Electricians in chemical plants and refineries need to bring one round, unarmoured cable through the wall of a flameproof enclosure, with conduit protecting the cable outside. They need a flameproof cable gland with a female conduit socket at its rear. It must seal and grip the sheath, keep an explosion inside the enclosure, and bond the conduit to earth. One stocked article should cover all the cables below. The fitter may adapt it on site, and must be able to release the cable again with hand tools.

It works outdoors, in gas and dust zones, among other entries on crowded enclosure walls. It is a middle-priced product: dependable, but bought by the box. Yearly volume is 20,000.

| Need | Target or limit |
|---|---|
| Cable | 7 to 12 mm diameter; passes by hand before tightening |
| Enclosure | tapped M20 × 1.5, wall 10 mm or more; male thread 15 mm long under a flat shoulder |
| Flame path at the wall (IEC 60079-1) | 5 full threads and 8 mm engaged, at least |
| Conduit | accepts a male M20 × 1.5 end, 15 mm long |
| Sealed length along the cable (IEC 60079-1) | 5 mm at least when tight |
| Seal pressure test | 30 bar |
| Cable pull held | 20 N per mm of diameter |
| Ingress | IP68, with a gasket or sealant at the wall |
| Temperature | −55 to 130 °C |
| Projection from the wall | 45 mm at most, open or tight |
| Room around the axis | 30 mm circle |
| Torque to fit into the wall | withstands 25 N m |
| Torque to seal any cable | 10 N m at most |
| Earth path, conduit to enclosure | equal to 12 mm² of copper, at least |

# The design

### What the brief asks of the metal and the rubber

Three loads matter:

- **Fitting.** At 25 N m, an M20 thread pulls with about 25 / (0.2 × 0.020) = 6,250 N.
- **Sealing.** I rate the seal at 7.5 N m, under the 10 N m allowed. A greased 17 mm thread then gives about 7.5 / (0.15 × 0.017) = 2,900 N.
- **Pressure.** 30 bar is 3 MPa, which the squeezed rubber's pressure on the sheath must exceed.

The hard part is the cable range. A seal that lets a 12 mm cable through must also close on a 7 mm one, and little room is left inside an M20 thread.

### Where the seal sits

A nut squeezes a rubber ring endways in a closed chamber. Wall and seat hold the rubber, so it can only swell inward onto the sheath.

| Choice | Option | Result |
|---|---|---|
| Seal position | Wholly above the shoulder | Seat 1.5 mm above the shoulder: open projection 46.6 mm, over the limit |
| | **Reaching into the entry thread** | 38.5 mm open, 33.5 mm at the stop; thin wall at the undercut |
| Cable range | One plain ring | 658 mm³ of rubber; the room round a 7 mm cable at the stop is 729 mm³, so it never fills |
| | **Ring with removable liner and bushes** | 880 mm³; fills the room at about 6.7 mm long, before the stop |
| Conduit socket | Separate swivelling piece | Another turned piece, and a loose joint in the earth path |
| | **Socket in the nut** | One piece; the nut must be held while the conduit is screwed in |

The chamber is 15.2 mm across and its flat seat lies 8.4 mm above the entry tip. The thread undercut is 18.2 mm across, which leaves a 1.5 mm wall.

### Covering 7 to 12 mm

The sealing ring is 15.2 × 12.2 × 10.2 mm. An inner ring, 12.2 × 10.5 × 8.4 mm, lines it for cables up to 10.3 mm. For thicker ones the fitter takes out the inner ring and both bushes, and puts back the sealing ring and washer.

The bushes stop thin cables from losing the rubber through the ends. The 12.3 mm metal bores would leave a 2.65 mm gap round a 7 mm cable, against 2.35 mm of rubber wall. The 10.5 mm bush bores cut that gap to 1.75 mm. Each flange is coned and sunk in the sealing ring's mouth, so the bushes add no length to the stack and the nut keeps its full stroke.

A finger-tight nut nips the rings by 0.1 mm. Their bores close only to about 10.4 and 12.2 mm, so the cable still passes.

### Nut, stop and washer

The compression thread is M17 × 1.25. Its 15.7 mm core lets the ring past with 0.25 mm a side. Its lead angle is 1.4°, well under the friction angle, so it stays put under load. The size is uncommon and needs its own gauges.

The nut travels 5 mm, or four turns, until its hexagon meets the collar. That stop leaves the sealing ring 5.1 mm long. With a cable in place, the rubber should fill its room and stop the nut sooner.

A plain 15 mm nose follows the ring down the chamber, 0.1 mm clear a side. It turns against a loose washer, 0.8 mm thick, which takes the rubbing so that the nut does not twist the rubber.

### Threads to the wall and the conduit

The entry thread has 12.2 mm of full thread, or 8.1 turns, between its tip chamfer and undercut. In a 10 mm wall, 8.2 mm engages. A countersink at the outer face, up to 0.8 mm deep under the wall gasket, falls within the undercut and costs nothing; a chamfer at the inner face would.

The socket is threaded 15.5 mm deep and bored to 17 mm, so a 15 mm conduit end reaches its shoulder. The socket is 22.4 mm outside, so both hexagons are 24 mm across flats, with corners turned to 26.4 mm. One spanner size fits both.

### Materials and processes

| Piece | Material | Process | What it asks of the shape |
|---|---|---|---|
| Entry body | copper-nickel-silicon C64700, hardened, nickel plated | turned from hexagon bar | flats stay as drawn; chamber, seat and inner thread cut in one chucking |
| Conduit nut | brass C360, nickel plated | turned from hexagon bar | run-out beyond the blind thread; smooth pressing face |
| Reducing bush (2) | brass C360, nickel plated | turned and parted from round bar | both bore mouths flared |
| Sealing ring, inner ring | silicone, 70 Shore A | compression moulded | even walls, no feather edges |
| Skid washer | stainless steel 304 | blanked from strip, tumbled | rim wider than 1.2 thicknesses; no burrs |

Brass cuts quickly and conducts. The body takes a stronger copper alloy, for the stress at its undercut. Forged blanks would save chips, but at 20,000 a year they add dies while every thread and bore still needs cutting. Silicone suits −55 to 130 °C; chloroprene stiffens at the cold end, and EPDM has little margin there.

The wall gasket, not in the model yet, is so far the only finished part to be bought. Bar, strip and silicone compound come in as stock, and the fitter supplies any sealant.

### Assembly from the collar end

1. Stand the body collar up and drop in one bush, shank first.
2. Add the sealing ring, then the inner ring.
3. Add the second bush, flange first, and the washer over its shank.
4. Grease the nut's thread and run it in finger tight.

On site, the body goes into the wall first, then the cable. The nut is tightened while the body is held, and the conduit goes in last.

### Stress at the undercut

The section there is π/4 × (18.2² − 15.2²) = 79 mm². Fitting at 25 N m gives 6,250 / 79 = 79 MPa, and the rated seal force adds 37 MPa. Even if all 25 N m passed as twist, the combined stress would be about 136 MPa. Drawn C360 yields at about 310 MPa; the body's copper-nickel-silicon is ordered to yield at 550 MPa or more.

Rubber pressure is the worse load. On a rigid 12 mm cable, 2,900 N acts on a 68 mm² ring of rubber, giving 42 MPa. The hoop stress is 42 × 7.6 / 1.5 = 213 MPa, and in C360 the undercut's root might yield locally. At 3 N m it falls to about 85 MPa. The body's alloy bears both, but the sheath feels the rubber pressure too: 42 MPa at 7.5 N m, 17 MPa at 3 N m. The instructions therefore set 3 N m for cables of 9 mm and up, and keep 7.5 N m for thinner ones.

### Check against the brief

| Target | Verdict |
|---|---|
| Cable 7 to 12 mm, passes by hand | Passage to be tested: nominal bores are 10.4 mm as delivered and 12.2 mm with liner and bushes out, a margin of 0.1 to 0.2 mm that moulding tolerance can use up. Bores and tolerances that let the thickest cable through the tightest rings have to be worked out before release |
| Male thread 15 mm under a flat shoulder | Met: the flat face, 23.8 mm across, lies 15 mm from the tip |
| 5 threads and 8 mm engaged | Missed in a 10 mm wall with an inner chamfer deeper than 0.2 mm; without one, met: 5.5 threads and 8.2 mm. A hard 1 mm gasket must come captive on each gland: it draws 1 mm of undercut out of the hole, so 9.2 mm engages. How it gets over the thread has to be worked out: a 19.4 mm bore, which would catch behind the thread, stretches 3% on the way, about the yield of PEEK |
| Conduit end 15 mm | Met: 15.5 mm of thread |
| Sealed length 5 mm | Missed with the thinnest rings, at an estimated 4.2 mm. With full-size rings, to be tested: at the stop the sealing ring is 5.1 mm long, but the inner ring only 3.3 mm between the bush flanges; contact on the sheath decides |
| 30 bar | Metal met: 3 × 8.5 / 1 = 26 MPa in the collar, and 3 × 7.6 / 1.5 = 15 MPa on top of the undercut's 235 MPa, against 550 MPa. Seal to be tested |
| Pull, 20 N per mm | Missed with the thinnest rings, at an estimated 15 N per mm. With full-size rings, to be tested: narrowest at 9 mm, estimated 200 N against 180 N |
| IP68 | To be tested, with the wall gasket, and sealant if needed |
| −55 to 130 °C | To be tested on the assembled seal |
| Projection 45 mm | Met as modelled: 38.5 mm open. The gasket makes it 39.5 mm, which leaves 5.5 mm for a lock on the nut and any longer nut travel |
| 30 mm circle | Met: 26.4 mm |
| 25 N m into the wall | Met: about 136 MPa with the axial seal force, and about 235 MPa with the rubber pressure on a 12 mm cable at 7.5 N m added, against 550 MPa |
| Seal within 10 N m | To be tested: rated 7.5 N m |
| Earth path 12 mm² copper | Sections met: the nut's neck, 65 mm² at 26% conductivity, equals 16.9 mm²; the collar, 56.5 mm² at about 35%, equals 19.8 mm². Contact through the threads to be tested |
| Release with hand tools | Met: two 24 mm spanners, once the conduit is off |
| Middle price | Not costed |

Weak spots:

- **Thin rings.** Rings 0.2 mm thin in every size could drop to an estimated 4.2 mm of contact and 15 N per mm of pull. Both would miss, so rings are gauged and the cable should be clamped nearby. The rings must also be longer, seated deeper in the entry, so that the thinnest still reach both targets; length and nut travel need working out.
- **Overtightening.** 10 N m on a 12 mm cable would bring the undercut's hoop stress to about 285 MPa, close to yield in C360. The body is copper-nickel-silicon, to stand twice the rated torque, up to 2 × 235 = 470 MPa with the fitting load counted, against 550 MPa; it costs more to buy and cut, and must be tested at 15 N m on a 12 mm bar, since thread friction is assumed.
- **Conduit.** Turning the nut while fitting the conduit changes the squeeze. The nut must be locked both ways, and this need is missed. A usual thin locknut, half a diameter or 8.5 mm long, overruns the 5.5 mm of projection left, and a 4 mm one would have less than 2.5 mm of thread beside the run-out, even with the nut's neck cut from 2.5 to 1.5 mm. A shorter stack or another lock has to be worked out.
- **Loose pieces.** The fitter must choose the right set for the cable and keep the removed pieces.

### Where a flame could still get out

The model below still has the short rings, and the thinnest of them miss the sealed length and the pull. It also has an unlocked nut and no gasket. All three hold up its release, and so do the ring bores, which moulding tolerance may leave too tight for the thickest cables.

design.py (build123d, millimetres) builds the pieces and their assembly, and ends with product, the parts list, where each made piece names the folder of its shop programs. Its other words: bodies: what moves as one, the first standing still; joints: a tree, each at 0 in the pose drawn; holds_by: the pair that keeps a setting, or hand, or load; stops: copies that meet at the end of a range; followers: pushed along until they touch; springs: their two ends; order: each copy with the way it comes from, and how far; show: about six seconds of the product at work; comes_out: pulls right out; yearly: how many are made in a year; spec: the ratings, loads, sizes and flows of such a product; tools: tool points with their payload.

FILE: design.py
"""Flameproof cable gland, size 5: M20 entry, M20 conduit socket, for cables of 7 to 12 mm."""
from math import radians, tan

from build123d import *


# Body and nut
HEX_AF = 24  # spanner size, ISO 272
HEX_CORNER_D = 26.4
HEX_FACE_D = 23.8  # flat underside of each hexagon
EDGE = 0.2
BLEND_R = 1
RELIEF_R = 0.5
FLANK = 30  # a thread's flank, from the end face
CABLE_BORE = 12.3  # passes a 12 mm cable
MOUTH_FLARE, MOUTH_R = 0.3, 0.5  # spare the sheath

# Entry body
BODY_L = 29.3
ENTRY_D, ENTRY_PITCH, ENTRY_L = 20, 1.5, 15  # gland thread M20 x 1.5, IEC 60423
TIP_D = 18
UNDERCUT_D, UNDERCUT_W, UNDERCUT_R = 18.2, 1.3, 0.75  # leaves eight full threads, IEC 60079-1
BODY_HEX_H, BODY_CONE = 5, 15
COLLAR_D = 19
PRESS_D, PRESS_PITCH, PRESS_CORE = 17, 1.25, 15.7  # compression thread M17 x 1.25
PRESS_MOUTH_D = 17.4
PRESS_DEPTH, CORE_DEPTH = 10, 10.5
CHAMBER_D, CHAMBER_LEAD = 15.2, 60  # plain bore under the thread, with a cone that leads the ring in
SEAT_R = 0.3  # the seat is flat, so that the ring cannot slide off it

# Conduit nut
TRAVEL = 5  # from slack until the hexagon meets the collar
NECK_D, NECK_W = 15.3, 2.5
SPIGOT_L = 15
NOSE_D, NOSE_L = CHAMBER_D - 0.2, 5.5  # plain end that follows the ring down the chamber
HEAD_L = 19.2
NUT_HEX_H, NUT_CONE = 6, 30
SOCKET_D = 22.4
CONDUIT_D, CONDUIT_PITCH, CONDUIT_CORE = 20, 1.5, 18.5  # conduit thread M20 x 1.5, IEC 60423
CONDUIT_MOUTH_D = 20.6
CONDUIT_DEPTH, SOCKET_DEPTH = 15.5, 17  # takes a male end 15 long up to its shoulder

# Seal. As delivered it takes cables of 7 to 10.3 mm; for thicker ones, to 12 mm, the fitter takes out the inner ring and both bushes.
RING_L = 10.2
RING_BORE = 12.2  # passes a 12 mm cable
RING_NIP = 0.1  # the finger-tight nut shortens the free rings by this
SMALL_BORE = 10.5  # inner ring and bushes; passes a 10.3 mm cable
BUSH_D, BUSH_L, FLANGE_T = CABLE_BORE - 0.2, 3, 0.9
FLANGE_D = RING_BORE + 2 * (FLANGE_T - EDGE)  # coned, and sunk in the sealing ring's mouth
INNER_L = RING_L - 2 * FLANGE_T
BUSH_FLARE, BUSH_CONE = 0.2, 65
WASHER_BORE, WASHER_T = 12.5, 0.8  # its edge stays outside the cable bore


def rise(d1, d2, angle=45):
    """Height of a cone between two diameters; the angle counts from the end face."""
    return abs(d1 - d2) / 2 * tan(radians(angle))


# Heights on the body, from its tip
BODY_HEX_Z = ENTRY_L + rise(HEX_FACE_D, HEX_CORNER_D, BODY_CONE)
BODY_HEX_TOP = BODY_HEX_Z + BODY_HEX_H
NUT_Z = BODY_L + TRAVEL - SPIGOT_L
CORE_Z = BODY_L - CORE_DEPTH
WASHER_Z = NUT_Z - WASHER_T
SEAT_Z = WASHER_Z + RING_NIP - RING_L
INNER_Z = SEAT_Z + FLANGE_T
INNER_TOP = WASHER_Z - FLANGE_T

# Heights on the nut, from its pressing face
NUT_L = SPIGOT_L + HEAD_L
NUT_HEX_Z = SPIGOT_L + rise(HEX_FACE_D, HEX_CORNER_D, NUT_CONE)
NUT_HEX_TOP = NUT_HEX_Z + NUT_HEX_H
FLOOR_Z = NUT_L - SOCKET_DEPTH

# Turned contours, upward: (diameter, height) or (diameter, height, corner radius)
BORE_MOUTH = [
    (CABLE_BORE + 2 * MOUTH_FLARE, 0),
    (CABLE_BORE, MOUTH_FLARE, MOUTH_R),
]
BODY_TIP = [
    (TIP_D, 0),
    (ENTRY_D, rise(TIP_D, ENTRY_D)),
]
BODY_UNDERCUT = [
    (ENTRY_D, ENTRY_L - UNDERCUT_W - rise(UNDERCUT_D, ENTRY_D, FLANK)),
    (UNDERCUT_D, ENTRY_L - UNDERCUT_W, UNDERCUT_R),
    (UNDERCUT_D, ENTRY_L, UNDERCUT_R),
]
BODY_SHOULDER = [
    (HEX_FACE_D, ENTRY_L),
    (HEX_CORNER_D, BODY_HEX_Z),
]
BODY_COLLAR = [
    (HEX_CORNER_D, BODY_HEX_TOP),
    (COLLAR_D, BODY_HEX_TOP + rise(HEX_CORNER_D, COLLAR_D, BODY_CONE), BLEND_R),
    (COLLAR_D, BODY_L - EDGE),
    (COLLAR_D - 2 * EDGE, BODY_L),
]
BODY_CHAMBER = [
    (CABLE_BORE, SEAT_Z, SEAT_R),
    (CHAMBER_D, SEAT_Z),
    (CHAMBER_D, CORE_Z - rise(CHAMBER_D, PRESS_CORE, CHAMBER_LEAD)),
    (PRESS_CORE, CORE_Z),
    (PRESS_CORE, BODY_L - rise(PRESS_CORE, PRESS_MOUTH_D)),
    (PRESS_MOUTH_D, BODY_L),
]
NUT_SPIGOT = [
    (NOSE_D - 2 * EDGE, 0),
    (NOSE_D, EDGE),
    (NOSE_D, NOSE_L, RELIEF_R),
    (PRESS_D, NOSE_L + rise(NOSE_D, PRESS_D, FLANK)),
    (PRESS_D, SPIGOT_L - NECK_W - rise(NECK_D, PRESS_D)),
    (NECK_D, SPIGOT_L - NECK_W, RELIEF_R),
    (NECK_D, SPIGOT_L, RELIEF_R),
    (HEX_FACE_D, SPIGOT_L),
    (HEX_CORNER_D, NUT_HEX_Z),
]
NUT_BARREL = [
    (HEX_CORNER_D, NUT_HEX_TOP),
    (SOCKET_D, NUT_HEX_TOP + rise(HEX_CORNER_D, SOCKET_D, NUT_CONE), BLEND_R),
    (SOCKET_D, NUT_L - EDGE),
    (SOCKET_D - 2 * EDGE, NUT_L),
]
NUT_SOCKET = [
    (CABLE_BORE, FLOOR_Z, MOUTH_R),
    (CONDUIT_CORE, FLOOR_Z, RELIEF_R),
    (CONDUIT_CORE, NUT_L - rise(CONDUIT_CORE, CONDUIT_MOUTH_D)),
    (CONDUIT_MOUTH_D, NUT_L),
]
BUSH_FLANGE = [
    (RING_BORE, 0),
    (FLANGE_D, FLANGE_T - EDGE),
    (FLANGE_D, FLANGE_T),
]
BUSH_SHANK = [
    (BUSH_D, FLANGE_T),
    (BUSH_D, BUSH_L),
]
BUSH_BORE = [
    (SMALL_BORE + 2 * BUSH_FLARE, 0),
    (SMALL_BORE, BUSH_FLARE, SEAT_R),
    (SMALL_BORE, BUSH_L - rise(0, 2 * BUSH_FLARE, BUSH_CONE), MOUTH_R),
    (SMALL_BORE + 2 * BUSH_FLARE, BUSH_L),
]


def half_section(contour):
    """The sketch between a contour and the axis."""
    with BuildSketch(Plane.XZ) as section:
        with BuildLine():
            Polyline((0, contour[0][1]), *[(d / 2, z) for d, z, *_ in contour], (0, contour[-1][1]), close=True)
        make_face()
        for d, z, *radius in contour:
            if radius:
                fillet(section.vertices().sort_by_distance((d / 2, z))[0], *radius)
    return section.sketch


def make_entry_body():
    outside = half_section(BODY_TIP + BODY_UNDERCUT + BODY_SHOULDER + BODY_COLLAR)
    inside = half_section(BORE_MOUTH + BODY_CHAMBER)
    with BuildPart() as body:
        with BuildSketch():
            RegularPolygon(HEX_AF / 2, 6, major_radius=False)
        extrude(amount=BODY_L)
        revolve(outside, mode=Mode.INTERSECT)
        revolve(inside, mode=Mode.SUBTRACT)
        with Locations((0, 0, BODY_L)):
            Hole(PRESS_D / 2, PRESS_DEPTH)  # compression thread
    return body.part


def make_conduit_nut():
    outside = half_section(NUT_SPIGOT + NUT_BARREL)
    inside = half_section(BORE_MOUTH + NUT_SOCKET)
    with BuildPart() as nut:
        with BuildSketch():
            RegularPolygon(HEX_AF / 2, 6, major_radius=False)
        extrude(amount=NUT_L)
        revolve(outside, mode=Mode.INTERSECT)
        revolve(inside, mode=Mode.SUBTRACT)
        with Locations((0, 0, NUT_L)):
            Hole(CONDUIT_D / 2, CONDUIT_DEPTH)  # conduit thread
    return nut.part


def sleeve(outside, bore, length, mouth=0):
    with BuildPart() as part:
        with BuildSketch():
            Circle(outside / 2)
            Circle(bore / 2, mode=Mode.SUBTRACT)
        extrude(amount=length)
        if mouth:
            chamfer(part.edges().filter_by(GeomType.CIRCLE).group_by(SortBy.RADIUS)[0], mouth)
    return part.part


def make_sealing_ring():  # silicone, 70 Shore A
    return sleeve(CHAMBER_D, RING_BORE, RING_L, mouth=FLANGE_T)


def make_inner_ring():  # the same silicone; lines the sealing ring for thin cables
    return sleeve(RING_BORE, SMALL_BORE, INNER_L)


def make_reducing_bush():  # one at each end of the rings backs the rubber round a thin cable
    outside = half_section(BUSH_FLANGE + BUSH_SHANK)
    inside = half_section(BUSH_BORE)
    with BuildPart() as bush:
        revolve(outside)
        revolve(inside, mode=Mode.SUBTRACT)
    return bush.part


def make_skid_washer():  # keeps the turning nut from twisting the rings
    return sleeve(NOSE_D, WASHER_BORE, WASHER_T)


def thread(male, d, pitch, start, end):
    return {"male": male, "d": d, "pitch": pitch, "from": [0, 0, start], "to": [0, 0, end]}


if __name__ == "__main__":
    assembly = Compound(children=[
        Location((0, 0, 0)) * make_entry_body(),  # Entry body-1
        Location((0, 0, INNER_Z), (180, 0, 0)) * make_reducing_bush(),  # Reducing bush-1
        Location((0, 0, SEAT_Z)) * make_sealing_ring(),  # Sealing ring-1
        Location((0, 0, INNER_Z)) * make_inner_ring(),  # Inner ring-1
        Location((0, 0, INNER_TOP)) * make_reducing_bush(),  # Reducing bush-2
        Location((0, 0, WASHER_Z)) * make_skid_washer(),  # Skid washer-1
        Location((0, 0, NUT_Z)) * make_conduit_nut(),  # Conduit nut-1
    ])

TIGHT = -360 * TRAVEL / PRESS_PITCH
OFF = 360 * (BODY_L - NUT_Z) / PRESS_PITCH
UP = [0, 0, 1]

product = {
    "name": "Flameproof cable gland with conduit socket, M20",
    "yearly": 20000,
    "pieces": {
        "Entry body": {"folder": "entry_body", "material": "copper-nickel-silicon C64700", "finish": "nickel", "threads": [
            thread(True, ENTRY_D, ENTRY_PITCH, 0, ENTRY_L - UNDERCUT_W),
            thread(False, PRESS_D, PRESS_PITCH, BODY_L, BODY_L - PRESS_DEPTH)]},
        "Conduit nut": {"folder": "conduit_nut", "material": "brass C360", "finish": "nickel", "threads": [
            thread(True, PRESS_D, PRESS_PITCH, NOSE_L, SPIGOT_L - NECK_W),
            thread(False, CONDUIT_D, CONDUIT_PITCH, NUT_L, NUT_L - CONDUIT_DEPTH)]},
        "Sealing ring": {"folder": "sealing_ring", "material": "silicone", "finish": "red rubber"},
        "Inner ring": {"folder": "inner_ring", "material": "silicone", "finish": "red rubber"},
        "Reducing bush": {"folder": "reducing_bush", "material": "brass C360", "finish": "nickel"},
        "Skid washer": {"folder": "skid_washer", "material": "stainless steel 304", "finish": "stainless steel"},
    },
    "bodies": {"body": ["Entry body-1", "Reducing bush-1", "Sealing ring-1", "Inner ring-1"], "nut": ["Conduit nut-1"],
               "washer": ["Skid washer-1", "Reducing bush-2"]},
    "joints": [
        # Thread friction under the ring's preload keeps the setting.
        {"name": "tighten", "type": "screw", "on": "body", "moves": "nut", "at": [0, 0, BODY_L], "axis": UP,
         "pitch": PRESS_PITCH, "range": [TIGHT, OFF], "comes_out": True, "holds_by": ["Conduit nut-1", "Entry body-1"]},
        # Washer and upper bush run in the chamber, free to turn, and tip out once the nut is off
        {"name": "squeeze", "type": "slide", "on": "body", "moves": "washer", "at": [0, 0, WASHER_Z], "axis": UP,
         "range": [-TRAVEL, 0]},
    ],
    "followers": [{"joint": "squeeze", "between": ["Skid washer-1", "Conduit nut-1"], "toward": 1}],
    # The rings are solid rubber: as they shorten they swell inward onto the cable
    "springs": [{"copy": ring, "from": ["body", [0, 0, foot]], "to": ["washer", [0, 0, top]]}
                for ring, foot, top in (("Sealing ring-1", SEAT_Z, WASHER_Z), ("Inner ring-1", INNER_Z, INNER_TOP))],
    "stops": [{"joint": "tighten", "at": TIGHT, "between": ["Conduit nut-1", "Entry body-1"]}],
    "order": [
        {"put": ["Entry body-1"]},
        {"put": ["Reducing bush-1"], "from": UP, "travel": BODY_L},
        {"put": ["Sealing ring-1"], "from": UP, "travel": BODY_L},
        {"put": ["Inner ring-1"], "from": UP, "travel": BODY_L},
        {"put": ["Reducing bush-2"], "from": UP, "travel": SPIGOT_L},
        {"put": ["Skid washer-1"], "from": UP, "travel": SPIGOT_L},
        {"put": ["Conduit nut-1"], "from": UP, "travel": SPIGOT_L},  # screwed in finger tight
    ],
    "show": [{"move": {"tighten": TIGHT}, "seconds": 3.5}, {"move": {"tighten": 0}, "seconds": 2.5}],
    "spec": {
        "size": [HEX_CORNER_D, HEX_AF, NUT_Z + NUT_L], "grams": 78,
        "ip": 68,  # when tightened on a cable, with the fitter's gasket or sealant at the wall
        "watts_lost": 0,  # it bonds the conduit to earth; volts and amps are the cable's
        "mates": [["Entry body-1", "gland M20"], ["Conduit nut-1", "M20x1.5"]],
        "swap": {"pull": UP, "grip": "Conduit nut-1", "release": "tighten", "live": False, "tools": True},
        "work": [{"drive": "tighten", "by": "arm", "out": "squeeze", "travel": TRAVEL, "newtons": 2000}],
        "loads": [{"in": "Entry body-1", "bar": 30}, {"joint": "tighten", "newton_metres": 7.5}],
    },
}
